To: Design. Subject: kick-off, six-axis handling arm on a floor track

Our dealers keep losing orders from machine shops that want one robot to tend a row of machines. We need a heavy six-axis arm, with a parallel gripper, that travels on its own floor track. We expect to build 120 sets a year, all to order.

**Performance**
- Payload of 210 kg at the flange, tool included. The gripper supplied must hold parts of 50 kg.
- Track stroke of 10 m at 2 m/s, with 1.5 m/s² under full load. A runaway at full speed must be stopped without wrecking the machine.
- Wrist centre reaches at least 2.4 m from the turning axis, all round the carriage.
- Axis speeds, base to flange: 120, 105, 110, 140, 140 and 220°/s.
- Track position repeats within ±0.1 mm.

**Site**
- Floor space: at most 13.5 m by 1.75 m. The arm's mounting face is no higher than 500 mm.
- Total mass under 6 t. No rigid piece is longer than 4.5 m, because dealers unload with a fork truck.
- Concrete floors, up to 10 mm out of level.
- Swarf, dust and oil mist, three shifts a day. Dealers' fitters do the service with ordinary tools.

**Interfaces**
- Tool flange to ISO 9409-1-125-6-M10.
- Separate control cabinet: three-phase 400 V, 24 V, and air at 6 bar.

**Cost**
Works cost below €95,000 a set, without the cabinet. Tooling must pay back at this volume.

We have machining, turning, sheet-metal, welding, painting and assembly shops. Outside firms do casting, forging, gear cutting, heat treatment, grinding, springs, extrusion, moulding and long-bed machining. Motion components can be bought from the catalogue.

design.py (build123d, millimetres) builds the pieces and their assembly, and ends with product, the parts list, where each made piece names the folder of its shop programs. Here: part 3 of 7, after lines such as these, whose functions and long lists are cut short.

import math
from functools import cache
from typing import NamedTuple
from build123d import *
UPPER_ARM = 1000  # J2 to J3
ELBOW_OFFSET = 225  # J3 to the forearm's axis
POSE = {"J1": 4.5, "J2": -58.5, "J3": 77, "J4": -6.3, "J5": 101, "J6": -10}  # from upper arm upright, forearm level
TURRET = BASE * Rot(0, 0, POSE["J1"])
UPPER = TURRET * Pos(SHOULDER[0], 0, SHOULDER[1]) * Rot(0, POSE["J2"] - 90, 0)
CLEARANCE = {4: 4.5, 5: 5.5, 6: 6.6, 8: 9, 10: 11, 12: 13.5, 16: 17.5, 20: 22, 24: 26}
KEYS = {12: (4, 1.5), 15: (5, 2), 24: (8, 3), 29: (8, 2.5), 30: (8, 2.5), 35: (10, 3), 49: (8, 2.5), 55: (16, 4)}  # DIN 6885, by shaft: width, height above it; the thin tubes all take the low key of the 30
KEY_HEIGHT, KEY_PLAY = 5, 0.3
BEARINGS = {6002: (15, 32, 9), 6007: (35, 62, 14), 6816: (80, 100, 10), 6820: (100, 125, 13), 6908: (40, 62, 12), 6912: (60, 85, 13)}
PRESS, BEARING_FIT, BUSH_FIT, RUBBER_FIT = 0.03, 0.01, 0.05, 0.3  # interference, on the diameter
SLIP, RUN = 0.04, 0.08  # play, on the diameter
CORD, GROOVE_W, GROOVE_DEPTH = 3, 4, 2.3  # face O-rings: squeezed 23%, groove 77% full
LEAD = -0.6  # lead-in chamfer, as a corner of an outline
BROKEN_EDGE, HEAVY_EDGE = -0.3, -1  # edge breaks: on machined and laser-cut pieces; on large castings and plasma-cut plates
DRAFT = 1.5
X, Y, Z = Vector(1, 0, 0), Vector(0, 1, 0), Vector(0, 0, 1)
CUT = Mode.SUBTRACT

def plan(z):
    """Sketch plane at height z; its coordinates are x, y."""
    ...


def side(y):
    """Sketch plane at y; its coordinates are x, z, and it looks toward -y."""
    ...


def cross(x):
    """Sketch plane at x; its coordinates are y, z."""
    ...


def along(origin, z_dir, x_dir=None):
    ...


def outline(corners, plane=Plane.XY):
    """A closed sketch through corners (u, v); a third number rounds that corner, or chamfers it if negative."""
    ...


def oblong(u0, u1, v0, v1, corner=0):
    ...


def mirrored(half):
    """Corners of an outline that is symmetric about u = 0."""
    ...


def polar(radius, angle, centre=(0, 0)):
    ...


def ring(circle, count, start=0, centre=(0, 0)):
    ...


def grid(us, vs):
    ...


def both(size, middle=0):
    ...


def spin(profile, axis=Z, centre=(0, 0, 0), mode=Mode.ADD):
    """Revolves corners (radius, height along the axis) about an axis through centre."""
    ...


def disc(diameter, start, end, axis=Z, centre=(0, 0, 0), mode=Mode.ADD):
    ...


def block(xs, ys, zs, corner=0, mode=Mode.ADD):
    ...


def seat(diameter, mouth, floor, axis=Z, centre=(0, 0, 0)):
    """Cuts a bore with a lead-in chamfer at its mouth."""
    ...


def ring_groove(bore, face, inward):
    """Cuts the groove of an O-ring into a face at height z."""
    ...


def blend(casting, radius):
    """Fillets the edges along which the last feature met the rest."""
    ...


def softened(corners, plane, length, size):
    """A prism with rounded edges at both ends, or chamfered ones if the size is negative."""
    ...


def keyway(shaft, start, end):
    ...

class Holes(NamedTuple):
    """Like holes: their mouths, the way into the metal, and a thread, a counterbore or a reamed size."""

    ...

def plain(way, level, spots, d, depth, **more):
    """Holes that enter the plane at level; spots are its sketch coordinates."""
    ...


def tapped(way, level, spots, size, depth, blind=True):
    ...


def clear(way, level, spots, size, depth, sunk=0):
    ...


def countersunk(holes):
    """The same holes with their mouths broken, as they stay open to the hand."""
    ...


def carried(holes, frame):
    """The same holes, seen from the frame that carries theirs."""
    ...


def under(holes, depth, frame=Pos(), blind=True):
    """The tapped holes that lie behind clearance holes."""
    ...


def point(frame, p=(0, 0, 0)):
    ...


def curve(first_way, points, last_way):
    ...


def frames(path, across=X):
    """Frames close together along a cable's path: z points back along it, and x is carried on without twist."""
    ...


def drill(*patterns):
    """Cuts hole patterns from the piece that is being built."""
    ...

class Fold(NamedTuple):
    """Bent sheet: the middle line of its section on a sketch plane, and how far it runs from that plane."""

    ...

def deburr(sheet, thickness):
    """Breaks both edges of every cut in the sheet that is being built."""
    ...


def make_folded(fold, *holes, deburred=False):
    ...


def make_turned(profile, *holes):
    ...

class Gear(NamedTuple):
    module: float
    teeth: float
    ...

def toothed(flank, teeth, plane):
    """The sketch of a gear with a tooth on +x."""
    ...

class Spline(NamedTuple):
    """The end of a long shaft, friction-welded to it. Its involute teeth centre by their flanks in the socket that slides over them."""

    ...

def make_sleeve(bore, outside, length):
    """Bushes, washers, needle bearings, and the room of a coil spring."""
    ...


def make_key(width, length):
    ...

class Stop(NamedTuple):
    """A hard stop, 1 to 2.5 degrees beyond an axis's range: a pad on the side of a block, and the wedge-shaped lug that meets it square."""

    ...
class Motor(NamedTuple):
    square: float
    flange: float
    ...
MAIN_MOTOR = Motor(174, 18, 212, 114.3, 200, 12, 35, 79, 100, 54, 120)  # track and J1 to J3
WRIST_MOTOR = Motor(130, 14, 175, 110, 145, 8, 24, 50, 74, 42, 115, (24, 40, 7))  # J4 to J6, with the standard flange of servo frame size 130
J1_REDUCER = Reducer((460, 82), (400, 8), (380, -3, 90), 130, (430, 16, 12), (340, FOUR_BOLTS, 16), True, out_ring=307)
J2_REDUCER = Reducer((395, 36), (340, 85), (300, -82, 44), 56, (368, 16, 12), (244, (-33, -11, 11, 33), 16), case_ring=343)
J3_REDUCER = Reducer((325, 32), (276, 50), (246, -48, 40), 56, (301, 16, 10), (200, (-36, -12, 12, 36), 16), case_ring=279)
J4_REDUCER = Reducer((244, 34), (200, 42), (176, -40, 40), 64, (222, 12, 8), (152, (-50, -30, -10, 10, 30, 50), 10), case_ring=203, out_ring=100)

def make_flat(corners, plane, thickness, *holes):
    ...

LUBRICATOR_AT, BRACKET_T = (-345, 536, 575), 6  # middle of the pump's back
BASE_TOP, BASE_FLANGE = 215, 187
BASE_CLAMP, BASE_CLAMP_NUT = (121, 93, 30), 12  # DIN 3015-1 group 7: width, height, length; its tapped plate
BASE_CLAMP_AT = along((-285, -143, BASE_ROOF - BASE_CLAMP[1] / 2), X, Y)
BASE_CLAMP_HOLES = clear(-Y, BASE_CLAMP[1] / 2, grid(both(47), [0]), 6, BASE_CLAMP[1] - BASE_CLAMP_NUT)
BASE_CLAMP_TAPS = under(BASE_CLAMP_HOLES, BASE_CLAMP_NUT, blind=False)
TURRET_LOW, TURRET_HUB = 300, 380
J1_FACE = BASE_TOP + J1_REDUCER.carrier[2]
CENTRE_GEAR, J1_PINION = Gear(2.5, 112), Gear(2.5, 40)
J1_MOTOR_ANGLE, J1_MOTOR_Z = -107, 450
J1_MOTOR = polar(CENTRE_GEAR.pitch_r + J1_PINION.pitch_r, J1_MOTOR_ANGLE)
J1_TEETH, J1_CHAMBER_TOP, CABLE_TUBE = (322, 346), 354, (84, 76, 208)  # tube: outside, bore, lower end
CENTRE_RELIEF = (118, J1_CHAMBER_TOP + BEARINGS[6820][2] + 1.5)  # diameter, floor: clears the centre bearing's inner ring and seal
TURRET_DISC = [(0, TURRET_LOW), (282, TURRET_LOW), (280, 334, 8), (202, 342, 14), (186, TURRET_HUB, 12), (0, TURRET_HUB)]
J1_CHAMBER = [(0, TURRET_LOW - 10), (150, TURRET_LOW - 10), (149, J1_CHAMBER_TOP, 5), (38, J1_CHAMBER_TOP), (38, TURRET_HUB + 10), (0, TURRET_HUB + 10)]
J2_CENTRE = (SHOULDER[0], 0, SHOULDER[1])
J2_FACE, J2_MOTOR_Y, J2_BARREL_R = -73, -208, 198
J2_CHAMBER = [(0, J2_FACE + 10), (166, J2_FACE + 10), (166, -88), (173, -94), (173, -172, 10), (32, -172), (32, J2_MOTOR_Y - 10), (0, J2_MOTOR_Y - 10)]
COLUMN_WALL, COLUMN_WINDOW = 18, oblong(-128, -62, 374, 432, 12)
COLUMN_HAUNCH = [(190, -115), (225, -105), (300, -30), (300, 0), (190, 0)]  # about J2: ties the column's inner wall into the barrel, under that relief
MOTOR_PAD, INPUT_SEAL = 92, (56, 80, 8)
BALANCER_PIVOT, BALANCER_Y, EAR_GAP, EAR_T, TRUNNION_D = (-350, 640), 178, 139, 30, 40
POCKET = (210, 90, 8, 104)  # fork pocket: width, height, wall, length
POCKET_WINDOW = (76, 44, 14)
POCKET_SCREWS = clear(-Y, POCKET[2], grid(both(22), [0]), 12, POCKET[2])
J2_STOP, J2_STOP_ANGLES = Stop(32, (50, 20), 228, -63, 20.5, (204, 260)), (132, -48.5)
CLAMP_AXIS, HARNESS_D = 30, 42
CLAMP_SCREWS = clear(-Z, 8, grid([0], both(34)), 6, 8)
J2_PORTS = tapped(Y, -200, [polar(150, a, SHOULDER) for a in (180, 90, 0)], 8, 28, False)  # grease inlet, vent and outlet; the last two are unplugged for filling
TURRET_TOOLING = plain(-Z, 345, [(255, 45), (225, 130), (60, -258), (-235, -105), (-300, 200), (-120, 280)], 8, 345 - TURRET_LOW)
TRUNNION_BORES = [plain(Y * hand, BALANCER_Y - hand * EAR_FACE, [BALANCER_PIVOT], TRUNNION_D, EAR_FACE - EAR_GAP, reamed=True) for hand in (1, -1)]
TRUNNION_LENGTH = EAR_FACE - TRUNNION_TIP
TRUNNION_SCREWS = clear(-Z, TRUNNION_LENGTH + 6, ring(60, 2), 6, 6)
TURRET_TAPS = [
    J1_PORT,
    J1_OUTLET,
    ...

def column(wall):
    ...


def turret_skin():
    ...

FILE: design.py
@cache
def turret_room():
    with BuildPart() as room:
        loft(column(COLUMN_WALL))
        block((0, 500), (-250, 0), (TURRET_LOW, 345), mode=CUT)
        spin(TURRET_DISC, mode=CUT)
        disc(2 * J2_BARREL_R - 2, -250, 0, Y, J2_CENTRE, CUT)
        spin(COLUMN_HAUNCH, Y, J2_CENTRE, CUT)
        extrude(outline(COLUMN_WINDOW, cross(230)), 110)
        spin(J1_CHAMBER)
        spin([(0, 316), (60, 316, 4), (60, J1_MOTOR_Z - 18), (54, J1_MOTOR_Z - 12), (54, J1_MOTOR_Z + 10), (0, J1_MOTOR_Z + 10)], Z, J1_MOTOR)
        spin(J2_CHAMBER, Y, J2_CENTRE)
    return room.part


def motor_seat(face, centre=(0, 0, 0)):
    """Pilot for a main motor whose shaft points along +y, with the oil seal's seat behind it."""
    seat(MAIN_MOTOR.spigot, face, face + 8, Y, centre)
    seat(INPUT_SEAL[1], face + 8, face + 20, Y, centre)


def make_turret():
    with BuildPart() as turret:
        add(turret_skin())
        add(turret_room(), mode=CUT)
        seat(J1_REDUCER.carrier[0], TURRET_LOW, J1_FACE)
        seat(BEARINGS[6820][1], J1_CHAMBER_TOP, J1_CHAMBER_TOP + BEARINGS[6820][2])
        disc(CENTRE_RELIEF[0], J1_CHAMBER_TOP, CENTRE_RELIEF[1], mode=CUT)
        disc(CABLE_TUBE[0], J1_CHAMBER_TOP, TURRET_HUB, mode=CUT)
        seat(MAIN_MOTOR.spigot, J1_MOTOR_Z, J1_MOTOR_Z - 8, Z, J1_MOTOR)
        seat(J2_REDUCER.body[0], J2_FACE, J2_FACE - 20, Y, J2_CENTRE)
        motor_seat(J2_MOTOR_Y, J2_CENTRE)
        drill(*TURRET_TAPS, J2_PORTS, *TRUNNION_BORES, TURRET_TOOLING)
    return turret.part


def make_fork_pocket():
    width, height, wall, length = POCKET
    with BuildPart() as pocket:
        with BuildSketch(Plane.YZ):
            with Locations((width / 2, 0)):
                RectangleRounded(width, height, 2 * wall)
                RectangleRounded(width - 2 * wall, height - 2 * wall, wall, mode=CUT)
        extrude(amount=length / 2, both=True)
        with BuildSketch(side(width)):
            RectangleRounded(*POCKET_WINDOW)
        extrude(amount=wall, mode=CUT)
        drill(POCKET_SCREWS)
    return pocket.part


def make_harness_clamp():
    """The harness runs along x."""
    with BuildPart() as clamp:
        extrude(outline(mirrored([(42, 0), (42, 8), (28, 8), (28, CLAMP_AXIS + 28, 26)]), Plane.YZ), 11, both=True)
        disc(HARNESS_D + 1, -11, 11, X, (0, 0, CLAMP_AXIS), CUT)
        drill(CLAMP_SCREWS)
    return clamp.part

CENTRE_GEAR_FACE, CENTRE_GEAR_BORE, CENTRE_GEAR_PILOT = J1_TEETH[1] - J1_TEETH[0], 88, 110
CENTRE_SHOULDER = J1_CHAMBER_TOP - J1_TEETH[0]
CENTRE_GEAR_HUB = [(56, CENTRE_GEAR_FACE), (54, CENTRE_SHOULDER), (50 + BEARING_FIT, CENTRE_SHOULDER), (50 + BEARING_FIT, CENTRE_SHOULDER + 12, LEAD), (CENTRE_GEAR_BORE / 2, CENTRE_SHOULDER + 12),
                   (CENTRE_GEAR_BORE / 2, -5), ((CENTRE_GEAR_PILOT - SLIP) / 2, -5, LEAD), ((CENTRE_GEAR_PILOT - SLIP) / 2, 0)]
CENTRE_GEAR_SCREWS = clear(-Z, CENTRE_GEAR_FACE, ring(150, 6), 8, CENTRE_GEAR_FACE, 9)
J1_INPUT_TOP = J1_TEETH[0] - BASE_TOP
J1_INPUT = [(43, 0), (65, 0), (65, J1_INPUT_TOP - 14), (86, J1_INPUT_TOP - 14), (86, J1_INPUT_TOP), (CENTRE_GEAR_PILOT / 2, J1_INPUT_TOP), (CENTRE_GEAR_PILOT / 2, J1_INPUT_TOP - 6), (43, J1_INPUT_TOP - 6)]
J1_INPUT_TAPS = under(CENTRE_GEAR_SCREWS, 14, Pos(0, 0, J1_INPUT_TOP), False)
CABLE_TUBE_PROFILE = [(CABLE_TUBE[1] / 2, CABLE_TUBE[2] - TURRET_HUB, -1), (CABLE_TUBE[0] / 2 - 0.5, CABLE_TUBE[2] - TURRET_HUB, LEAD), (CABLE_TUBE[0] / 2 - 0.5, -15), (CABLE_TUBE[0] / 2 + PRESS, -13),
                      (CABLE_TUBE[0] / 2 + PRESS, 0), (47, 0), (47, 5, LEAD), (CABLE_TUBE[1] / 2, 5, -3)]


class Pinion(NamedTuple):
    """A gear on a motor's shaft; z is measured from the motor's flange."""

    gear: Gear
    motor: Motor
    hub: float
    teeth: tuple
    screw: int

    @property
    def head_seat(self):
        return self.motor.reach + self.screw - 16

    @property
    def profile(self):
        bore, end = self.motor.shaft / 2 + SLIP / 2, self.teeth[1]
        return [(self.hub / 2, end), (7.5, end), (7.5, self.head_seat), (4.5, self.head_seat), (4.5, self.motor.reach), (bore, self.motor.reach), (bore, 8, LEAD), (self.hub / 2, 8, LEAD), (self.hub / 2, self.teeth[0])]


J1_MOTOR_PINION = Pinion(J1_PINION, MAIN_MOTOR, 56, (J1_MOTOR_Z - J1_TEETH[1] - 2, J1_MOTOR_Z - J1_TEETH[0] + 2), 55)


def make_gear(gear, teeth, hub, keyed=None, *holes):
    with BuildPart() as wheel:
        extrude(toothed(gear.flank(), gear.teeth, plan(teeth[0])), teeth[1] - teeth[0], dir=Z)
        disc(2 * min(hub[0][0], hub[-1][0]) - 1, *teeth, mode=CUT)
        spin(hub)
        if keyed:
            keyway(*keyed)
        drill(*holes)
    return wheel.part


def make_motor_pinion(p):
    return make_gear(p.gear, p.teeth, p.profile, (p.motor.shaft, 8, p.motor.key_end + 2))


def make_j1_pinion():
    return make_motor_pinion(J1_MOTOR_PINION)


def make_j1_centre_gear():
    return make_gear(CENTRE_GEAR, (0, CENTRE_GEAR_FACE), CENTRE_GEAR_HUB, None, CENTRE_GEAR_SCREWS)


J1_WAYS = {  # place in the cable tube, diameter
    "J1 power": ((-18, -20), 12), "J1 signal": ((-28, -8), 8), "J2 power": ((2, -27), 12), "J2 signal": ((18, -22), 8),
    "harness": ((-4, 13), HARNESS_D), "close": ((21, 7), 6), "open": ((21, 16), 6),
}
GLAND_GRIP, GLAND_COLLAR, GLAND_TOP = -20, 5, 10
# Between the glands on the turret and in the base clamp the cables lie free for 1.12 m, in a loop round the base's floor: 165 degrees of twist a metre at J1's ends
J1_LOOP_WAY = [(0, 0, CABLE_TUBE[2]), (19, 18, 123), (75, 38, 70), (161, 17, 43), (218, -78, 40), (198, -158, 40), (-56, -214, 63), point(BASE_CLAMP_AT, (BASE_CLAMP[2] / 2 + GLAND_TOP - GLAND_COLLAR) * Z)]
J1_LOOP = frames(curve(-Z, J1_LOOP_WAY, -X), Vector(*polar(1, POSE["J1"])))
BASE_GLAND_AT = J1_LOOP[-1] * Pos(0, 0, -GLAND_TOP)


def make_cable_gland():
    """Slit rubber insert that grips the cables at each end of their loop."""
    r = (CABLE_TUBE[1] + RUBBER_FIT) / 2
    profile = [(0, GLAND_GRIP), (r, GLAND_GRIP, -2), (r, GLAND_COLLAR), (45, GLAND_COLLAR), (45, GLAND_TOP, 4), (0, GLAND_TOP)]
    return make_turned(profile, *(plain(-Z, GLAND_TOP, [spot], d, GLAND_TOP - GLAND_GRIP) for spot, d in J1_WAYS.values()))


def make_base_clamp():
    width, height, length = BASE_CLAMP
    with BuildPart() as clamp:
        block(both(width / 2), both(height / 2), both(length / 2), 3)
        disc(CABLE_TUBE[1], *both(length / 2), mode=CUT)
        drill(BASE_CLAMP_HOLES, BASE_CLAMP_TAPS)
    return clamp.part


def make_cable_tube():
    return make_turned(CABLE_TUBE_PROFILE)


# ---------------------------------------------------------------- upper arm: origin on J2, x toward J3, z to the rear
UPPER_ROWS = [(40, -22, 140, 186, 30), (190, 16, 192, 164, 34), (330, 70, 248, 134, 36), (480, 126, 294, 115, 36), (640, 184, 332, 104, 34), (800, 226, 350, 108, 30), (960, 244, 350, 146, 26)]  # x, y from, to, half depth, corner
UPPER_ROOM_ROWS = [(120, 12, 150, 110, 24), (220, 42, 188, 140, 22), (330, 86, 232, 119, 22), (480, 142, 278, 100, 22), (640, 200, 316, 89, 20), (780, 238, 334, 88, 18), (900, 276, 336, 70, 16)]
J3_FACE = 200
J3_CENTRE = (UPPER_ARM, 0, 0)
J2_SEAT, J3_SEAT = J2_FACE + J2_REDUCER.carrier[2], J3_FACE + J3_REDUCER.carrier[2]
HUB_PILOT, HUB_FLOOR, HUB_RELIEF = 5, 30, 82
LOWER_HUB = [(0, J2_SEAT - HUB_PILOT), (170, J2_SEAT - HUB_PILOT), (172, J2_SEAT - 2), (198, J2_SEAT - 1, 5), (198, 148, 14), (0, 152)]
UPPER_HUB = [(0, J3_SEAT - HUB_PILOT), (140, J3_SEAT - HUB_PILOT), (142, J3_SEAT - 2), (162, J3_SEAT - 1, 5), (162, 358, 14), (0, 362)]
LOWER_RECESS = [(0, J2_SEAT + HUB_FLOOR), (166, J2_SEAT + HUB_FLOOR, 12), (174, 230), (0, 230)]
UPPER_RECESS = [(0, J3_SEAT + HUB_FLOOR), (134, J3_SEAT + HUB_FLOOR, 10), (138, 380), (0, 380)]
J2_OUT_AT, J3_OUT_AT = along((0, J2_FACE, 0), Y, Z), along((UPPER_ARM, J3_FACE, 0), Y, Z)
J2_OUT_SCREWS, J3_OUT_SCREWS = (carried(clear(-Z, r.carrier[2] + HUB_FLOOR, r.out_spots, 16, HUB_FLOOR, 1), at) for r, at in ((J2_REDUCER, J2_OUT_AT), (J3_REDUCER, J3_OUT_AT)))
CRANK_R, CRANK_FACE, CRANK_SHANK, CRANK_DEPTH, CRANK_PIN_D = 168, 156, 36, 42, 45
CRANK_TAP = tapped(-Y, CRANK_FACE - CRANK_DEPTH, [(0, CRANK_R)], 12, 24)
J2_LUG_ANGLE, J2_BUTTRESS, J2_LUG_Y = 33, oblong(180, 268, -50, 50, 10), (-90, -24, 70)  # the lug's tip; face and back of the buttress that ties it into the hub
J3_STOP, J3_STOP_ANGLE, J3_LUG_Y = Stop(28, (40, 15), 186, 175, 22, (168, 214)), 76, (158, 238)
ARM_CLAMPS_AT = [along((x, y, 0), Y, X) for x, y in ((500, 312), (760, 356))]
ARM_TOOLING = [plain(-Y, floor + HUB_FLOOR, grid([x], both(60)), 8, HUB_FLOOR) for x, floor in ((0, J2_SEAT), (UPPER_ARM, J3_SEAT))]
ARM_SIDE_TAPS = [tapped(Y, y, [(x, z)], 6, 10) for x, y, z in ((590, 165, 20), (455, 115, -17))]  # for the user's cable clips
UPPER_TAPS = [CRANK_TAP, *ARM_SIDE_TAPS, *(under(CLAMP_SCREWS, 11, at) for at in ARM_CLAMPS_AT)]


def sections(rows):
    """Rounded sections whose sides are crowned for draft from the middle plane."""
    def section(y0, y1, half, corner):
        crown = half * math.tan(math.radians(2 * DRAFT))
        return [(y0, 0, half), (y0 + crown, -half, corner), (y1 - crown, -half, corner), (y1, 0, half), (y1 - crown, half, corner), (y0 + crown, half, corner)]

    return [outline(section(*sizes), cross(x)) for x, *sizes in rows]


@cache
def upper_arm_skin():
    with BuildPart() as arm:
        loft(sections(UPPER_ROWS))
        spin(LOWER_HUB, Y)
        blend(arm, 10)
        spin(UPPER_HUB, Y, J3_CENTRE)
        blend(arm, 6)
        disc(56, 120, CRANK_FACE, Y, (0, 0, CRANK_R))
        tip, face, back = J2_LUG_Y
        add(Rot(0, J2_LUG_ANGLE, 0) * softened(J2_BUTTRESS, side(back), back - face, 3))
        add(Rot(0, J2_LUG_ANGLE, 0) * softened(J2_STOP.lug, side(0), -tip, 3))
        blend(arm, 4)
        add(Pos(*J3_CENTRE) * Rot(0, 180, 0) * softened(J3_STOP.lug, side(J3_LUG_Y[1]), J3_LUG_Y[1] - J3_LUG_Y[0], 3))
        blend(arm, 3)
        for at in ARM_CLAMPS_AT:
            extrude(outline(oblong(-16, 16, -46, 46, 10), Plane(at)), -24, taper=-8)
            blend(arm, 6)
    return arm.part


@cache
def upper_arm_room():
    with BuildPart() as room:
        spin(LOWER_RECESS, Y)
        disc(58, 0, CRANK_FACE, Y, (0, 0, CRANK_R), CUT)
        spin(UPPER_RECESS, Y, J3_CENTRE)
        loft(sections(UPPER_ROOM_ROWS))
        for face, centre in ((J2_SEAT, (0, 0, 0)), (J3_SEAT, J3_CENTRE)):
            spin([(0, face - 15), (HUB_RELIEF, face - 15), (HUB_RELIEF - 2, face + 7, 5), (0, face + 7)], Y, centre)
    return room.part


def make_upper_arm():
    with BuildPart() as arm:
        add(upper_arm_skin())
        add(upper_arm_room(), mode=CUT)
        seat(J2_REDUCER.carrier[0], J2_SEAT - HUB_PILOT, J2_SEAT, Y)
        seat(J3_REDUCER.carrier[0], J3_SEAT - HUB_PILOT, J3_SEAT, Y, J3_CENTRE)
        seat(CRANK_SHANK, CRANK_FACE, CRANK_FACE - CRANK_DEPTH, Y, (0, 0, CRANK_R))
        drill(J2_OUT_SCREWS, J3_OUT_SCREWS, *UPPER_TAPS, *ARM_TOOLING)
    return arm.part


# ---------------------------------------------------------------- spring balancer: origin on its trunnions (x), z toward the crank pin
CRANK = point(TURRET.inverse() * UPPER, (0, BALANCER_Y, CRANK_R))
PIVOT = Vector(BALANCER_PIVOT[0], BALANCER_Y, BALANCER_PIVOT[1])
BALANCER = TURRET * along(PIVOT, CRANK - PIVOT, Y)
ROD_OUT = (CRANK - PIVOT).length
CAN_D, CAN_BORE, CAN_Z = 245, 225, (-225, 270)
CAN_SEAT = 230  # both ends of the tube are bored for the caps
SPIGOT_R = CAN_SEAT / 2 - 0.2  # leaves room for what the bosses' welds draw
ROD_D, ROD_REACH, EYE_NECK, PISTON_T = 36, 670, 85, 16  # reach: from the crank pin to the piston
# Three nested springs, shot-peened, the middle one wound the other way: 167 N/mm, 33 kN and 5.5 kN m with the upper arm fully forward.
SPRINGS = {"Outer spring": (26, 215, 7.5), "Middle spring": (19, 157, 10), "Inner spring": (14, 111, 14.5)}  # wire, outside, active coils
SEAT_STEP, CAP_SEAT = 6, -5  # each spring stands round a step of the piston and in a recess of the front cap
SPRING_SEATS = {name: k * SEAT_STEP for k, name in enumerate(SPRINGS)}
SPRING_FREE, SPRING_FITTED = 484, CAN_Z[1] + CAP_SEAT - (ROD_OUT - ROD_REACH)
PISTON_STEPS = [corner for (wire, outside, _), z in zip(SPRINGS.values(), SPRING_SEATS.values()) for corner in (((outside - 1) / 2 - wire, z), ((outside - 1) / 2 - wire, z + SEAT_STEP, LEAD))]
CAP_RECESSES = [corner for (_, outside, _), z in zip(SPRINGS.values(), SPRING_SEATS.values()) for corner in ((outside / 2 + 1, CAP_SEAT + z - SEAT_STEP, LEAD), (outside / 2 + 1, CAP_SEAT + z))]
PISTON_TOP, CAP_FLOOR = PISTON_STEPS[-1][1], CAP_RECESSES[-1][1]
CAP_SPIGOT, REAR_CAP_T, CAN_SCREW_WAYS = 30, 20, [Vector(*spot) for spot in ring(2, 8, 22.5)]
CAN_SCREWS = [Holes([way * CAN_D / 2 + (CAN_Z[0] + CAP_SPIGOT / 2) * Z], -way, CLEARANCE[10], 11) for way in CAN_SCREW_WAYS]
CAN_FLOORS = (CAN_Z[0] + CAP_SPIGOT + 1, CAN_Z[1] + CAP_SEAT - SEAT_STEP - 1)
CAN_BLANK = [(CAN_BORE / 2, CAN_FLOORS[0]), (CAN_SEAT / 2, CAN_FLOORS[0]), (CAN_SEAT / 2, CAN_Z[0], LEAD), (CAN_D / 2, CAN_Z[0]),
             (CAN_D / 2, CAN_Z[1]), (CAN_SEAT / 2, CAN_Z[1], LEAD), (CAN_SEAT / 2, CAN_FLOORS[1]), (CAN_BORE / 2, CAN_FLOORS[1])]
JACK_PORT = tapped(Z, -REAR_CAP_T, [(0, 0)], 20, REAR_CAP_T, False)  # a bolt in place of its plug takes the springs' load off the crank pin
CAP_TAPS = [JACK_PORT, *(Holes([way * SPIGOT_R + CAP_SPIGOT / 2 * Z], -way, 10, 20, True, True) for way in CAN_SCREW_WAYS)]
BOSS_D, BOSS_COLLAR, BOSS_START = 70, 80, CAN_BORE / 2 - 1
BOSS_SHOULDER, BOSS_LENGTH = CAN_D / 2 - BOSS_START, EAR_GAP - 3 - BOSS_START
TRUNNION_BUSH, ROD_BUSH, EYE_BUSH = (TRUNNION_D, 48, 20), (ROD_D + RUN, 44, 30), (CRANK_PIN_D, 53, 36)
BOSS_BLANK = [(0, 0), (BOSS_D / 2 - 0.1, 0, LEAD), (BOSS_D / 2 - 0.1, BOSS_SHOULDER), (BOSS_COLLAR / 2, BOSS_SHOULDER), (BOSS_COLLAR / 2, BOSS_LENGTH, -1), (0, BOSS_LENGTH)]
TRUNNION_PLAY = 0.12  # the bush closes by 0.05 as it is pressed in
TRUNNION_PIN = [(0, 0), ((TRUNNION_D - TRUNNION_PLAY) / 2, 0, -1), ((TRUNNION_D - TRUNNION_PLAY) / 2, TRUNNION_BUSH[2]), ((TRUNNION_D - SLIP) / 2, TRUNNION_BUSH[2] + 2),
                ((TRUNNION_D - SLIP) / 2, TRUNNION_LENGTH), (39, TRUNNION_LENGTH), (39, TRUNNION_LENGTH + 6, -1), (0, TRUNNION_LENGTH + 6)]
FRONT_CAP = [(ROD_BUSH[1] / 2, CAP_FLOOR, LEAD), *reversed(CAP_RECESSES), (SPIGOT_R, CAP_SEAT - SEAT_STEP, LEAD), (SPIGOT_R, 0), (CAN_D / 2, 0), (CAN_D / 2, 16, -6),
             (40, CAP_FLOOR + ROD_BUSH[2]), (ROD_BUSH[1] / 2, CAP_FLOOR + ROD_BUSH[2], LEAD)]
# With the crank pin out, the piston comes to rest on the rear cap's spigot, so the springs stay caged.
REAR_CAP = [(0, -REAR_CAP_T), (90, -REAR_CAP_T), (CAN_D / 2, -10, 1), (CAN_D / 2, 0, BROKEN_EDGE), (SPIGOT_R, 0), (SPIGOT_R, CAP_SPIGOT, -1), (86, CAP_SPIGOT), (86, 0), (0, 0)]
PISTON_BORE, ROD_HEAD, ROD_FLATS = 38, (48, 14), 41  # the piston is pressed against a head that is one with the rod
PISTON = [(PISTON_BORE / 2, -PISTON_T, -1.5), (109, -PISTON_T, -1), (109, 0, -1), *PISTON_STEPS, (PISTON_BORE / 2, PISTON_TOP)]
ROD_SHOULDER = -ROD_REACH - PISTON_T
ROD_END, ROD_SEAT_END = ROD_SHOULDER - ROD_HEAD[1], PISTON_TOP - ROD_REACH
ROD_THREAD = (24, -EYE_NECK + 6, -EYE_NECK + 40)
ROD = [(0, ROD_END), (ROD_HEAD[0] / 2, ROD_END, -1), (ROD_HEAD[0] / 2, ROD_SHOULDER), (PISTON_BORE / 2 + PRESS, ROD_SHOULDER), (PISTON_BORE / 2 + PRESS, ROD_SEAT_END), (ROD_D / 2, ROD_SEAT_END),
       (ROD_D / 2, -EYE_NECK, -1), (12, -EYE_NECK), (12, ROD_THREAD[2], -2), (0, ROD_THREAD[2])]
EYE_PIN_D, EYE_PIN_AT = 6, ROD_THREAD[2] - 10  # reamed through eye and rod once they are tight
ROD_PIN_HOLE, EYE_PIN_HOLE = plain(-X, 12, [(0, EYE_PIN_AT)], EYE_PIN_D, 24, reamed=True), plain(-Z, EYE_BUSH[2] / 2, [(0, EYE_PIN_AT)], EYE_PIN_D, EYE_BUSH[2], reamed=True)
EYE_OUTLINE = mirrored([(22, -EYE_NECK), (40, -20, 60), (40, 40, 39)])
EYE_RELIEF = plain(Y, -EYE_NECK, [(0, 0)], 25, 9, blind=True)
EYE_TAP = tapped(Y, EYE_RELIEF.depth - EYE_NECK, [(0, 0)], 24, 36)
CRANK_JOURNAL = 2 * (BALANCER_Y - CRANK_FACE) - 3.5
CRANK_PIN = [(6.75, 2 - CRANK_DEPTH), ((CRANK_SHANK - SLIP) / 2, 2 - CRANK_DEPTH, -1), ((CRANK_SHANK - SLIP) / 2, 0), ((CRANK_PIN_D - RUN) / 2, 0, LEAD), ((CRANK_PIN_D - RUN) / 2, CRANK_JOURNAL), (31, CRANK_JOURNAL), (31, CRANK_JOURNAL + 8, -1), (6.75, CRANK_JOURNAL + 8)]


def make_balancer_can():
    with BuildPart() as can:
        spin(CAN_BLANK)
        disc(BOSS_D, -CAN_D, CAN_D, X, mode=CUT)
        drill(*CAN_SCREWS)
    return can.part


def make_rod_eye():
    with BuildPart() as eye:
        extrude(outline(EYE_OUTLINE), EYE_BUSH[2] / 2, both=True)
        seat(EYE_BUSH[1], EYE_BUSH[2] / 2, -EYE_BUSH[2] / 2)
        drill(EYE_RELIEF, EYE_TAP, EYE_PIN_HOLE)
    return eye.part


def make_spring(name):
    wire, outside, _ = SPRINGS[name]
    return make_sleeve(outside - 2 * wire, outside, SPRING_FITTED)


def make_outer_spring():
    return make_spring("Outer spring")


def make_middle_spring():
    return make_spring("Middle spring")


def make_inner_spring():
    return make_spring("Inner spring")


def make_balancer_front_cap():
    return make_turned(FRONT_CAP)


def make_balancer_rear_cap():
    return make_turned(REAR_CAP, *CAP_TAPS)


def make_balancer_rod():
    with BuildPart() as rod:
        spin(ROD)
        for hand in (-1, 1):
            block((hand * ROD_FLATS / 2, hand * ROD_HEAD[0]), both(ROD_HEAD[0]), (ROD_END, ROD_SHOULDER), mode=CUT)
        drill(ROD_PIN_HOLE)
    return rod.part


def make_balancer_piston():
    return make_turned(PISTON)


def make_trunnion_boss():
    """The two bosses are bored in line after they are welded to the can."""
    with BuildPart() as boss:
        spin(BOSS_BLANK)
        seat(TRUNNION_BUSH[1], BOSS_LENGTH, BOSS_LENGTH - TRUNNION_BUSH[2])
    return boss.part


def make_trunnion_pin():
    return make_turned(TRUNNION_PIN, TRUNNION_SCREWS)


def make_crank_pin():
    return make_turned(CRANK_PIN)


# ---------------------------------------------------------------- elbow housing: origin on J3, x along the forearm
FORE_AXIS = (0, 0, ELBOW_OFFSET)
ROOT_R, ROOT_T, ROOT_PILOT = 150, 24, 216
GEARBOX_X, MOTOR_PLATE_T = (-230, -60), 22
WRIST_MOTOR_X = GEARBOX_X[0] - MOTOR_PLATE_T
ELBOW_SECTION = oblong(-152, 152, -2, 378, 42)
NOSE = [(-150, 30), (-60, -120, 50), (100, -116, 60), (104, 96, 30), (-150, 96)]
NOSE_ROOM = [(-112, 18, 10), (-48, -96, 35), (78, -94, 40), (80, 52, 15), (-44, 52, 10), (-46, 104, 10), (-70, 104, 10), (-72, 44, 12)]
J3_MOTOR_Y = -85
J3_BARREL = [(0, J3_FACE), (163, J3_FACE, LEAD), (163, 128, 12), (90, 112), (0, 112)]
J3_CHAMBER = [(0, J3_FACE + 10), (134, J3_FACE + 10), (134, 186), (141, 180), (141, 144, 4), (66, 132), (66, 60), (32, 60), (32, J3_MOTOR_Y - 10), (0, J3_MOTOR_Y - 10)]
WHEEL, WRIST_PINION = Gear(2, 114), Gear(2, 36)
WRIST_MOTOR_ANGLE = {"J4": -62, "J5": -118}
WRIST_MOTOR_SPOTS = [*(polar(WHEEL.pitch_r + WRIST_PINION.pitch_r, a, (0, ELBOW_OFFSET)) for a in WRIST_MOTOR_ANGLE.values()), (0, ELBOW_OFFSET)]
WRIST_MOTORS_AT = [along((WRIST_MOTOR_X, *spot), X, way) for spot, way in zip(WRIST_MOTOR_SPOTS, (-Z, -Z, -Y))]
BEARING_WALL, WALL_CORE = (-84, -52), 72
# The spur gears run in oil, which lip seals on the hubs of both wheels and on the J6 shaft keep in their chamber; the forearm is dry
J4_HUB_SEAL, J5_HUB_SEAL = (65, 80, 8), (40, 55, 7)
J4_BEARING = BEARING_WALL[1] - BEARINGS[6912][2]
J4_SEAL_FLOOR = J4_BEARING - J4_HUB_SEAL[2] - 2
GEAR_CHAMBER = [(0, GEARBOX_X[0] - 10), (124, GEARBOX_X[0] - 10), (123, BEARING_WALL[0], 8), (WALL_CORE / 2, BEARING_WALL[0]), (WALL_CORE / 2, BEARING_WALL[1]), (104, BEARING_WALL[1], 8), (104, 10), (0, 10)]
J3_AT = along((0, J3_FACE, 0), Y, X)
J3_MOTOR_AT = along((0, J3_MOTOR_Y, 0), Y, -Z)
ON_FOREARM = along(FORE_AXIS, X, Y)  # turned pieces along the forearm; their keyways look toward +y
ROOT_SCREWS = clear(-Z, ROOT_T, ring(264, 12, 6), 16, ROOT_T)
ROOT_WASHER, ROOT_STOCK, ROOT_SEAT_R = (17, 30, 3), 2, 116  # washers on a machined face; tightened to 180 N m, 70 kN, they press the casting with 150 MPa
MOTOR_PLATE_OUTLINE = oblong(-147, 147, 3, 373, 38)
MOTOR_PLATE_SCREWS = clear(X, WRIST_MOTOR_X, [*grid(both(118), [344]), *grid(both(132), [172]), *grid(both(90), [16])], 10, MOTOR_PLATE_T)
PLATE_DOWEL_SPOTS = grid(both(126), [290])  # set the centres of the spur gears
MOTOR_PLATE_DOWELS = plain(-X, GEARBOX_X[0], PLATE_DOWEL_SPOTS, 8, 14.5, blind=True, reamed=True)
ELBOW_DOWELS = plain(X, GEARBOX_X[0], PLATE_DOWEL_SPOTS, 8, 16, blind=True, reamed=True)
OIL_PORTS = tapped(X, WRIST_MOTOR_X, [(0, 330), (95, 185)], 12, MOTOR_PLATE_T, False)  # fill and level of the spur gears' oil
SUMP_DRAIN = tapped(Z, -5, [(-165, 0)], 12, 23, False)
RETAINER_TAPS = tapped(-X, BEARING_WALL[1], ring(99, 3, 90, (0, ELBOW_OFFSET)), 6, 14)  # washers keep the J4 wheel's bearing in
BOX = Rot(0, -17, 0)  # the covers stand at this angle to the forearm
BOX_WALL, BOX_FRONT, BOX_SEAM, BOX_INNER = 2, 116, 112, -210
SPACER_SPOTS, SPACER_LENGTH = [(-18, 200), (-18, 255)], 125
MOTOR_COVER_SCREWS = clear(-X, BOX_FRONT, grid([-60], (-70, -125)), 6, BOX_WALL)
COVER_BOTTOM, COVER_SIDE, COVER_EDGE = -203, -358, -158
COVER_FLANGE_SCREWS = clear(Y, COVER_EDGE - BOX_WALL, grid([-122], (72, 96)), 6, BOX_WALL)
BOX_EARTH = clear(Y, BOX_INNER - BOX_WALL, [(-18, 227.5)], 6, BOX_WALL)
JUNCTION_BOX_HOLES = clear(Y, BOX_INNER - BOX_WALL, SPACER_SPOTS, 6, BOX_WALL)
ELBOW_PORTS = [tapped(-X, 106, [(y, -40) for y in (10, 60)], 8, 30, False)]  # J3 grease inlet and outlet
J3_DRAINS = tapped(Y, 118, [(122, 22), (-114, -58)], 6, 26, False)  # plugged
WALL_TIES = tapped(-X, BEARING_WALL[1], ring(160, 3, 30, (0, ELBOW_OFFSET)), 10, BEARING_WALL[1] - BEARING_WALL[0], False)  # hold the casting for milling; plugged
CORNER_TAPS = tapped(-X, GEARBOX_X[1], grid(both(122), [346]), 10, 15)  # for equipment, blanked by screws
NOSE_PADS, NOSE_PAD_Z = [(55, 38), (55, 94)], -132
J3_STOP_AT = Rot(0, J3_STOP_ANGLE, 0)
J3_PAD_TAPS = [J3_STOP.tap(hand, J3_STOP_AT) for hand in (1, -1)]
ELBOW_TAPS = [
    under(ROOT_SCREWS, 31, ON_FOREARM),
    under(MOTOR_PLATE_SCREWS, 22),
    under(J3_REDUCER.case_holes, 22, J3_AT),
    under(MAIN_MOTOR.holes, 20, J3_MOTOR_AT),
    *(under(holes, 16, BOX) for holes in (MOTOR_COVER_SCREWS, COVER_FLANGE_SCREWS, JUNCTION_BOX_HOLES, BOX_EARTH)),
    RETAINER_TAPS,
    ELBOW_DOWELS,
    *ELBOW_PORTS,
    SUMP_DRAIN,
    CORNER_TAPS,
    *J3_PAD_TAPS,
]


@cache
def elbow_skin():
    with BuildPart() as elbow:
        extrude(outline(ELBOW_SECTION, cross(GEARBOX_X[1])), GEARBOX_X[0] - GEARBOX_X[1], taper=DRAFT)
        fillet(elbow.edges().group_by(Axis.X)[-1], 8)
        chamfer(elbow.edges().group_by(Axis.X)[0], -HEAVY_EDGE)
        extrude(outline(oblong(-98, 98, -98, 98, 18), side(J3_MOTOR_Y + 6)), 100, mode=CUT)  # room for the J3 motor
        add(softened(NOSE, side(135), 208, 10))
        blend(elbow, 4)
        spin(J3_BARREL, Y)
        blend(elbow, 3)
        add(J3_STOP_AT * softened(oblong(*both(J3_STOP.half), 148, 214, 6), side(J3_FACE - 3), 52, 4))
        blend(elbow, 2)
        block((206, 230), (0, J3_FACE), (0, 100), mode=CUT)  # a flat on the stop's tip, on which the casting stands for milling
        for spot in NOSE_PADS:
            spin([(0, NOSE_PAD_Z), (21, NOSE_PAD_Z, 5), (23, -97), (0, -97)], Z, spot)
            blend(elbow, 2)
        disc(30, 0, 12, Z, SUMP_DRAIN.mouths[0])
        blend(elbow, 3)
        add(softened(oblong(*both(MOTOR_PAD), *both(MOTOR_PAD), 22), side(J3_MOTOR_Y), -32, HEAVY_EDGE))
        extrude(outline(oblong(50, BOX_FRONT - BOX_WALL, -140, -55, 5), Plane(BOX * side(-44).location)), 32)  # pad for the motor cover
        extrude(outline(oblong(-36, 0, 180, 275, 16), Plane(BOX * side(BOX_INNER).location)), -70)  # pad for the junction box
        blend(elbow, 2)
        extrude(outline(oblong(-134, -110, 60, 108, 10), Plane(BOX * side(COVER_EDGE).location)), -24)  # pad for the motor cover's flange
        for p in ELBOW_PORTS[0].mouths:
            disc(24, 90, p.X, X, (0, p.Y, p.Z))
        disc(2 * ROOT_R + 8, -4, 200, X, FORE_AXIS, CUT)  # room for the forearm's flange
        spin([(0, -70), (ROOT_R - 1, -70), (ROOT_R - 1, 0, HEAVY_EDGE), (0, 0)], X, FORE_AXIS)
    return elbow.part


@cache
def elbow_room():
    with BuildPart() as room:
        spin(GEAR_CHAMBER, X, FORE_AXIS)
        for spot, floor in zip(WRIST_MOTOR_SPOTS, (-96, -116)):
            spin([(0, GEARBOX_X[0] - 10), (58, GEARBOX_X[0] - 10), (56, floor, 10), (0, floor)], X, (0, *spot))
        add(softened(oblong(-132, 132, 120, 358, 30), cross(-192), 104, 8))
        add(softened(oblong(-60, 60, 18, 140, 16), cross(-190), 56, 8))  # oil sump
        add(softened(NOSE_ROOM, side(100), 152, 8))
        spin(J3_CHAMBER, Y)
    return room.part


def make_elbow_housing():
    with BuildPart() as elbow:
        add(elbow_skin())
        add(elbow_room(), mode=CUT)
        seat(ROOT_PILOT, 0, -10, X, FORE_AXIS)
        seat(BEARINGS[6912][1], BEARING_WALL[1], J4_BEARING, X, FORE_AXIS)
        seat(J4_HUB_SEAL[1], J4_BEARING, J4_SEAL_FLOOR, X, FORE_AXIS)
        seat(J3_REDUCER.body[0], J3_FACE, J3_FACE - 20, Y)
        motor_seat(J3_MOTOR_Y)
        drill(*ELBOW_TAPS, J3_DRAINS, WALL_TIES)
    return elbow.part


MOTOR_PLATE_TAPS = [under(WRIST_MOTOR.holes, 13, at) for at in WRIST_MOTORS_AT]


def plate_seal(beyond=0):
    """What the motor plate's O-ring encloses, out to its middle line or beyond."""
    y, z = WRIST_MOTOR_SPOTS[0]
    with BuildSketch(mode=Mode.PRIVATE) as enclosed:
        with Locations((0, ELBOW_OFFSET)):
            Circle(130 + beyond)
        with Locations((0, z)):
            SlotCenterToCenter(2 * y, 2 * (64 + beyond))
        fillet(enclosed.vertices().filter_by_position(Axis.Y, z + 20, z + 63), 20 - beyond)
    return enclosed.face()


def make_plate_o_ring():
    path = plate_seal().outer_wire()
    with BuildPart() as seal:
        with BuildSketch(Plane(path @ 0, z_dir=path % 0)):
            Circle(CORD / 2)
        sweep(path=path)
    return seal.part


def make_motor_plate():
    with BuildPart() as plate:
        add(softened(MOTOR_PLATE_OUTLINE, cross(WRIST_MOTOR_X), MOTOR_PLATE_T, BROKEN_EDGE))
        for spot in WRIST_MOTOR_SPOTS:
            seat(WRIST_MOTOR.spigot, WRIST_MOTOR_X, GEARBOX_X[0], X, (0, *spot))
        extrude(cross(GEARBOX_X[0]) * (plate_seal(GROOVE_W / 2) - plate_seal(-GROOVE_W / 2)), GROOVE_DEPTH, -X, mode=CUT)
        drill(MOTOR_PLATE_SCREWS, MOTOR_PLATE_DOWELS, OIL_PORTS, *MOTOR_PLATE_TAPS)
    return plate.part


# Sheet covers beside the elbow, in the frame BOX.
MOTOR_COVER = Fold([(BOX_FRONT - 1, -44), (BOX_FRONT - 1, COVER_SIDE), (-56, COVER_SIDE), (-102, -312), (-102, COVER_EDGE - 1), (-136, COVER_EDGE - 1)], BOX_WALL, plan(COVER_BOTTOM), BOX_SEAM - BOX_WALL - COVER_BOTTOM)
COVER_NOTCH = [(COVER_EDGE, 44, 4), (-120, 44), (-84, 8, 4), (0, 8), (0, 150), (COVER_EDGE, 150)]
COVER_END = [(BOX_FRONT, COVER_EDGE), (BOX_FRONT, COVER_SIDE - 1, 5), (-56.4, COVER_SIDE - 1, 5), (-103, -312.4, 5), (-103, COVER_EDGE)]
COVER_WAY = plain(-Z, BOX_WALL, [(88, -250)], 36, BOX_WALL)
COVER_TOP_WAY = plain(-Z, BOX_WALL, [(74, -262)], 60, BOX_WALL)  # the motors' plugs, 40 across, pass here and through the box's ways
BLANKING_PLUG = [(0, -14), (16, -14, 4), (22, 0), (18, 0), (18, 2), (19, 2), (17, 6), (0, 6)]
BOX_SIDE, BOX_REAR, BOX_TOP = BOX_INNER - BOX_WALL - SPACER_LENGTH, -46, 356
JUNCTION_BOX = Fold([(BOX_FRONT - 1, BOX_SIDE + 0.5), (BOX_FRONT - 1, BOX_INNER - 1), (BOX_REAR + 1, BOX_INNER - 1), (BOX_REAR + 1, BOX_SIDE + 0.5)], BOX_WALL, plan(BOX_SEAM + 1), BOX_TOP - BOX_SEAM - 1)
BOX_CORNER = [(BOX_SIDE, 284), (-244, BOX_TOP), (BOX_SIDE, BOX_TOP)]
JUNCTION_LID = Fold([(BOX_SIDE - 1, BOX_SEAM + 1), (BOX_SIDE - 1, 286), (-245, BOX_TOP + 2), (BOX_INNER, BOX_TOP + 2)], BOX_WALL, cross(BOX_REAR), BOX_FRONT - BOX_REAR)
LID_SCREWS = clear(Y, BOX_SIDE - BOX_WALL, SPACER_SPOTS, 6, BOX_WALL)
BOX_WAYS = plain(X, BOX_REAR, [(-246, 148), (-303, 148), (-246, 228)], 50, BOX_WALL)  # to the three wrist motors
MOTOR_LEADS = ((4.5, 10), (-5.5, 7))  # power and encoder: place in the grommet, diameter
HATCH, HATCH_WINDOW = oblong(-260, -220, 124, 268, 12), oblong(-253, -227, 150, 242, 10)
HATCH_SCREWS = clear(-X, BOX_FRONT + BOX_WALL, grid([-232], (134, 258)), 6, BOX_WALL)
BOX_TAPS = tapped(-X, BOX_FRONT, [(-248, 279), (-227, 314), (-268, 124)], 4, BOX_WALL, False)  # for the user's cable clips, blanked by screws
MOTOR_COVER_TAPS = [tapped(Y, COVER_SIDE - 1, [(-29, -32), (63, -58)], 4, BOX_WALL, False), tapped(-X, BOX_FRONT, [(-170, -163)], 4, BOX_WALL, False)]  # likewise
SPARE_WAY = plain(-X, BOX_FRONT, [(-136, -120)], 32, BOX_WALL)
CONNECTOR_PLATE = [(-262, 38, 4), (-262, -160, 6), (-215, -160, 6), (-195, -94, 6), (-92, -94, 4), (-92, 6, 4), (-126, 38, 4)]
CONNECTOR_PLATE_T = 4
ROUND_SOCKET_SPOTS, HARNESS_SPOT = [(-228, -8), (-230, -74)], (-150, -24)
PLATE_SOCKET_HOLES = plain(-X, BOX_FRONT + CONNECTOR_PLATE_T, ROUND_SOCKET_SPOTS, 33, CONNECTOR_PLATE_T)
PLATE_HARNESS_HOLE = plain(-X, BOX_FRONT + CONNECTOR_PLATE_T, [HARNESS_SPOT], 51, CONNECTOR_PLATE_T)
PLATE_SCREWS = clear(-X, BOX_FRONT + CONNECTOR_PLATE_T, [(-107, -78), (-217, -115), (-250, -131), (-251, 27)], 6, CONNECTOR_PLATE_T)
# The connector plate comes with the harness, whose leads and plugs go in through the window behind it
COVER_WINDOW = [(-254, 17, 20), (-254, -99, 20), (-206, -99, 20), (-190, -61, 10), (-113, -61, 25), (-113, 17, 25)]
ROUND_SOCKET = [(0, -10), (16, -10, LEAD), (16, 0), (27, 0), (27, 7, -1), (19, 7), (19, 16), (23, 16), (23, 34, -2), (12, 34), (12, 40, -2), (0, 40)]
ENTRY_AXIS, ENTRY_SQUARE, ENTRY_MOUTH, ENTRY_SPIGOT, BAND_W = 30, 56, 50, HARNESS_D + 6, 9


def behind(holes):
    """The same holes in the sheet that lies behind."""
    return holes._replace(mouths=[p + holes.way * holes.depth for p in holes.mouths], depth=BOX_WALL)


def make_motor_cover():
    with BuildPart() as cover:
        extrude(MOTOR_COVER.section(), MOTOR_COVER.length)
        extrude(outline(COVER_NOTCH, cross(BOX_FRONT)), -BOX_WALL, mode=CUT)
        extrude(outline(COVER_WINDOW, cross(BOX_FRONT)), -BOX_WALL, mode=CUT)
        deburr(cover, BOX_WALL)
        drill(MOTOR_COVER_SCREWS, COVER_FLANGE_SCREWS, behind(PLATE_SCREWS), SPARE_WAY, *MOTOR_COVER_TAPS)
    return cover.part


def make_junction_box():
    """Here the harness's leads part for the wrist motors; they pass through uncut, so nothing in it is live."""
    with BuildPart() as box:
        extrude(JUNCTION_BOX.section(), JUNCTION_BOX.length)
        extrude(outline(BOX_CORNER, cross(BOX_REAR)), BOX_FRONT - BOX_REAR, mode=CUT)
        extrude(outline(HATCH_WINDOW, cross(BOX_FRONT)), -BOX_WALL, mode=CUT)
        drill(JUNCTION_BOX_HOLES, BOX_EARTH, BOX_WAYS, behind(HATCH_SCREWS), BOX_TAPS)
    return box.part


def make_box_hatch():
    return make_flat(HATCH, cross(BOX_FRONT), BOX_WALL, HATCH_SCREWS)

def make_harness_elbow():
    """Conduit fitting at the end of the harness, which leaves along +x."""
    half, centre = ENTRY_SQUARE / 2, (0, 0, ENTRY_AXIS)
    with BuildPart() as elbow:
        block(both(half), both(half), (0, ENTRY_AXIS + half), 5)
        spin([(0, -10), (25, -10, LEAD), (25, 0), (0, 0)])
        disc(ENTRY_SPIGOT, 0, ENTRY_MOUTH, X, centre)
        disc(HARNESS_D + 2, -10, ENTRY_AXIS + half - 4, mode=CUT)
        disc(HARNESS_D, 0, ENTRY_MOUTH, X, centre, CUT)
    return elbow.part


def make_motor_cover_end():
    return make_flat(COVER_END, Plane.XY, BOX_WALL, COVER_WAY)


def make_motor_cover_top():
    return make_flat(COVER_END, Plane.XY, BOX_WALL, COVER_TOP_WAY)


def make_connector_plate():
    return make_flat(CONNECTOR_PLATE, cross(BOX_FRONT), CONNECTOR_PLATE_T, PLATE_SOCKET_HOLES, PLATE_HARNESS_HOLE, PLATE_SCREWS)


def make_junction_lid():
    return make_folded(JUNCTION_LID, LID_SCREWS)


# ---------------------------------------------------------------- forearm and its three concentric shafts: z from J3 toward the wrist
J4_FACE, J4_RIM_R, ROOT_RING = 1100, 121, 228
FOREARM_SKIN = [(0, -8), ((ROOT_PILOT - SLIP) / 2, -8, LEAD), ((ROOT_PILOT - SLIP) / 2, 0), (ROOT_R, 0, HEAVY_EDGE), (ROOT_R, ROOT_T + ROOT_STOCK, HEAVY_EDGE - ROOT_STOCK),
                (113, ROOT_T + ROOT_STOCK, 18), (88, 95, 220), (82, 260, 900), (77, 965, 160), (116, 1052, 30), (J4_RIM_R, J4_FACE, HEAVY_EDGE), (0, J4_FACE)]
BULKHEAD, BULKHEAD_CORE, J4_TUBE_SEAL = (1026, 1040), 64, (50, 72, 8)  # closes the J4 reducer's grease chamber
FOREARM_ROOM = [(0, -20), (94, -20), (94, 20, 30), (74, 92, 200), (70, 260, 900), (66, 968, 160), (91, BULKHEAD[0], 6), (BULKHEAD_CORE / 2, BULKHEAD[0]), (BULKHEAD_CORE / 2, BULKHEAD[1]),
                (96, BULKHEAD[1], 6), (103, 1054, 10), (103, 1080), (96, 1086), (96, J4_FACE + 10), (0, J4_FACE + 10)]
J4_PORTS = [carried(tapped(-X, 124, [(0, 1064)], 8, 22, False), Rot(0, 0, a)) for a in (0, -90)]  # grease inlet and outlet
EQUIPMENT_PADS, PAD_HEIGHT = (345, 475, 840), 90
EQUIPMENT_TAPS = countersunk(tapped(-Y, PAD_HEIGHT, grid(both(14), EQUIPMENT_PADS), 8, 11))
J4_AT = Pos(0, 0, J4_FACE)
FOREARM_CLAMPS_AT = [along((PAD_HEIGHT, 0, z), X, Z) for z in (600, 860)]  # air hoses
HOSE_D, CLIP_AXIS = 6, 9
CLIP_SCREW = clear(-Z, 4, [(0, 14)], 6, 4)
# A bracket on the forearm holds the harness outside the upper arm's sweep. From there it loops through J3's axis to the upper arm: 1.1 m for 156 degrees each way.
GUIDE_AT, GUIDE_PAD, GUIDE_W, GUIDE_DROP, GUIDE_KNEE, GUIDE_REACH = 420, 95, 84, 103, 200, 375
HARNESS_BRACKET = Fold([(GUIDE_PAD + BRACKET_T / 2, 16), (GUIDE_PAD + BRACKET_T / 2, -32), (GUIDE_KNEE, BRACKET_T / 2 - GUIDE_DROP), (GUIDE_REACH, BRACKET_T / 2 - GUIDE_DROP)], BRACKET_T, plan(GUIDE_AT - GUIDE_W / 2), GUIDE_W)
HARNESS_BRACKET_SCREWS = clear(-X, GUIDE_PAD + BRACKET_T, grid([0], both(25, GUIDE_AT)), 8, BRACKET_T)
BRACKET_CLAMPS_AT = [along((x, -GUIDE_DROP, GUIDE_AT), -Y, -X) for x in (350, 281)]
HARNESS_BRACKET_TAPS = [under(CLAMP_SCREWS, BRACKET_T, at, False) for at in BRACKET_CLAMPS_AT]
FOREARM_TAPS = [under(J4_REDUCER.case_holes, 18, J4_AT), EQUIPMENT_TAPS, *J4_PORTS, under(HARNESS_BRACKET_SCREWS, 17), *(under(CLIP_SCREW, 14, at) for at in FOREARM_CLAMPS_AT)]


@cache
def forearm_skin():
    with BuildPart() as arm:
        spin(FOREARM_SKIN)
        for z in EQUIPMENT_PADS:
            extrude(outline(oblong(-26, 26, *both(22, z), 10), side(PAD_HEIGHT)), 22, taper=-12)
            blend(arm, 8)
        for at in FOREARM_CLAMPS_AT:
            extrude(outline(oblong(-12, 12, -24, 24, 8), Plane(at)), -20, taper=-12)
            blend(arm, 8)
        extrude(outline(oblong(-13, 13, *both(38, GUIDE_AT), 8), cross(GUIDE_PAD)), -22, taper=-12)
        blend(arm, 8)
        for port in J4_PORTS:
            extrude(Plane(port.seats()[0]) * Face(Wire.make_circle(11)), -14, taper=-12)
    return arm.part


def make_forearm():
    with BuildPart() as arm:
        add(forearm_skin())
        spin(FOREARM_ROOM, mode=CUT)
        seat(J4_REDUCER.body[0], J4_FACE, J4_FACE - 20)
        seat(J4_TUBE_SEAL[1], BULKHEAD[1], BULKHEAD[1] - J4_TUBE_SEAL[2])
        ring_groove(ROOT_RING, 0, 1)
        spin(oblong(ROOT_SEAT_R, ROOT_R + 1, ROOT_T, ROOT_T + 3 * ROOT_STOCK), mode=CUT)
        drill(ROOT_SCREWS, *FOREARM_TAPS)
    return arm.part


def make_harness_bracket():
    return make_folded(HARNESS_BRACKET, HARNESS_BRACKET_SCREWS, *HARNESS_BRACKET_TAPS)


def make_hose_clip():
    with BuildPart() as clip:
        extrude(outline([(-8, 0), (21, 0), (21, 4), (8, 4), (8, CLIP_AXIS + 8, 7), (-8, CLIP_AXIS + 8, 7)], Plane.YZ), 7, both=True)
        disc(2 * HOSE_D + 0.5, -7, 7, X, (0, 0, CLIP_AXIS), CUT)
        drill(CLIP_SCREW)
    return clip.part


class Shaft(NamedTuple):
    outside: int  # at the keys
    bore: float
    ends: tuple
    keys: tuple  # their middles
    key_length: float
    fit: float = 0

    @property
    def seat_r(self):
        return (self.outside + self.fit) / 2

    @property
    def keyseat_depth(self):
        width, proud = KEYS[self.outside]
        return min(width, KEY_HEIGHT) - proud

    def keys_at(self, frame=Pos()):
        return [frame * along((self.outside / 2 - self.keyseat_depth, 0, z), X, Z) for z in self.keys]


LARGE_BEVEL, SMALL_BEVEL = (Gear(2.5, 32), 13, 30, 46, 64), (Gear(2.5, 20), 10, 15, 26, 38)  # gear, face, bore, hub, back from the apex
# Wheels and coupling are pressed on and keyed. At the other end the wrist, built on the bench, slides onto three splines
J4_SHANK, J5_SHANK, J6_SHANK = 50, 30 - RUN, 15
J4_SPLINE = Spline(Gear(1, 47), 1084, 1112, J4_SHANK - SLIP, 40)
J5_SPLINE = Spline(Gear(1, 27), 1175, 1200, J5_SHANK, 20)
J6_SPLINE = Spline(Gear(0.8, 16), 1204, 1220, J6_SHANK, 0)
J4_TEETH, J5_TEETH, J4_TUBE_END, J5_HUB_END = (-134, -114), (-172, -152), -108, -112
J4_SHAFT = Shaft(49, J4_SPLINE.bore, (J4_TUBE_END, J4_SPLINE.weld), (-88,), 32, PRESS)
J5_SHAFT = Shaft(29, J5_SPLINE.bore, (J5_TEETH[0], J5_SPLINE.weld), (-136,), 32, PRESS)
J6_SHAFT = Shaft(J6_SHANK, 0, (-201.5, J6_SPLINE.weld), (-189,), 16)
J4_SHOULDER, J5_SHOULDER = BEARING_WALL[1] + 1, J5_HUB_END + 1
J4_TUBE, J5_TUBE = (
    [(s.bore / 2, s.ends[0]), (s.seat_r, s.ends[0], BROKEN_EDGE), (s.seat_r, step), (shank / 2, step), (shank / 2, s.ends[1]), (s.bore / 2, s.ends[1])]
    for s, step, shank in ((J4_SHAFT, J4_SHOULDER, J4_SHANK), (J5_SHAFT, J5_SHOULDER, J5_SHANK))
)
J6_ROD = [(0, J6_SHAFT.ends[0]), (J6_SHAFT.seat_r, J6_SHAFT.ends[0], BROKEN_EDGE), (J6_SHAFT.seat_r, J6_SHAFT.ends[1]), (0, J6_SHAFT.ends[1])]
NEEDLE_BEARING, SHAFT_THRUST, SHAFT_SEAL = (15 + SLIP, 21, 14), (15 + RUN, 28, 4 - SLIP), (15 - RUBBER_FIT, 21 + RUBBER_FIT, 3)  # HK 1514 RS, AXK 1528, G 15 x 21 x 3
NEEDLE_SEAT = plain(Z, J5_SHAFT.ends[0], [(0, 0)], NEEDLE_BEARING[1], NEEDLE_BEARING[2] + SHAFT_SEAL[2], blind=True, reamed=True)
# Two bushes steady the J6 shaft in the J5 tube, and two more the J5 tube in the J4 tube: together they whirl at 5300 rpm, and J6 needs 3850
# Each is slid down its tube on a mandrel that the tube's ends centre, and set there by three screws in its groove (0.5 N m, thread-locked).
BUSH_SLIDE, BUSH_PLAY, BUSH_GROOVE, STEADY_SCREW = 0.3, 0.15, (4.2, 0.8), (4, 5)  # groove: width, depth
STEADY_BUSH, TUBE_BUSH = (J6_SHANK + BUSH_PLAY, J5_SPLINE.bore - BUSH_SLIDE, 20), (J5_SHANK + BUSH_PLAY, J4_SPLINE.bore - BUSH_SLIDE, 25)
STEADY_AT, TUBE_BUSH_AT = (290, 750), (325, 785)
STEADY_TAPS, TUBE_BUSH_TAPS = (
    [carried(tapped(-Y, shank / 2, grid([0], places), STEADY_SCREW[0], 6, False), Rot(0, 0, a)) for a in (0, 120, 240)] for shank, places in ((J5_SHANK, STEADY_AT), (J4_SHANK, TUBE_BUSH_AT))
)
J4_JOURNAL, J5_JOURNAL, J5_BEARING_FLOOR = BEARINGS[6912][0] + BEARING_FIT, BEARINGS[6908][0] + BEARING_FIT, J4_TEETH[0] + BEARINGS[6908][2]
J4_WHEEL_HUB = [(40, J4_TEETH[1]), (40, -90, LEAD), (J4_HUB_SEAL[0] / 2, -90), (J4_HUB_SEAL[0] / 2, J4_BEARING, LEAD), (J4_JOURNAL / 2, J4_BEARING), (J4_JOURNAL / 2, BEARING_WALL[1], LEAD),
                (J4_SHAFT.outside / 2, BEARING_WALL[1], LEAD), (J4_SHAFT.outside / 2, J4_TUBE_END), (22, J4_TUBE_END), (22, J4_TEETH[1]), (J5_HUB_SEAL[1] / 2, J4_TEETH[1]),
                (J5_HUB_SEAL[1] / 2, J5_BEARING_FLOOR, LEAD), (BEARINGS[6908][1] / 2, J5_BEARING_FLOOR), (BEARINGS[6908][1] / 2, J4_TEETH[0], LEAD), (40, J4_TEETH[0])]
J5_WHEEL_HUB = [(28, J5_TEETH[1]), (28, -136, LEAD), (23, -136), (23, J4_TEETH[0]), (J5_JOURNAL / 2, J4_TEETH[0]), (J5_JOURNAL / 2, J5_HUB_END, -1.5),
                (J5_SHAFT.outside / 2, J5_HUB_END, LEAD), (J5_SHAFT.outside / 2, J5_TEETH[0], LEAD), (28, J5_TEETH[0])]
J4_KEYWAY, J5_KEYWAY = ((s.outside, s.keys[0] - s.key_length / 2 - 2, end) for s, end in ((J4_SHAFT, BEARING_WALL[1]), (J5_SHAFT, J5_HUB_END)))  # blind, so that no oil passes
J4_MOTOR_PINION = Pinion(WRIST_PINION, WRIST_MOTOR, 40, (J4_TEETH[0] - WRIST_MOTOR_X - 2, J4_TEETH[1] - WRIST_MOTOR_X + 2), 90)
J5_MOTOR_PINION = Pinion(WRIST_PINION, WRIST_MOTOR, 40, (J5_TEETH[0] - WRIST_MOTOR_X - 2, J5_TEETH[1] - WRIST_MOTOR_X + 2), 55)
COUPLING_FLOOR, COUPLING_END = WRIST_MOTOR.reach + 0.5, 76
COUPLING = [(12 + SLIP / 2, 8, LEAD), (21, 8, LEAD), (21, COUPLING_END, LEAD), (7.5 - PRESS / 2, COUPLING_END, LEAD), (7.5 - PRESS / 2, COUPLING_FLOOR), (12 + SLIP / 2, COUPLING_FLOOR)]


def keyseats(shaft):
    for at in shaft.keys_at():
        add(at * make_key(KEYS[shaft.outside][0], shaft.key_length), mode=CUT)


def make_drive_shaft(shaft, profile, *holes):
    with BuildPart() as piece:
        spin(profile)
        keyseats(shaft)
        drill(*holes)
    return piece.part


def bush_blank(bore, outside, length):
    return oblong(bore / 2, outside / 2, 0, length, BROKEN_EDGE)


def make_grooved_bush(bore, outside, length):
    width, depth = BUSH_GROOVE
    with BuildPart() as bush:
        spin(bush_blank(bore, outside, length))
        spin(oblong(outside / 2 - depth, outside, *both(width / 2, length / 2)), mode=CUT)
    return bush.part


def make_steady_bush():
    return make_grooved_bush(*STEADY_BUSH)
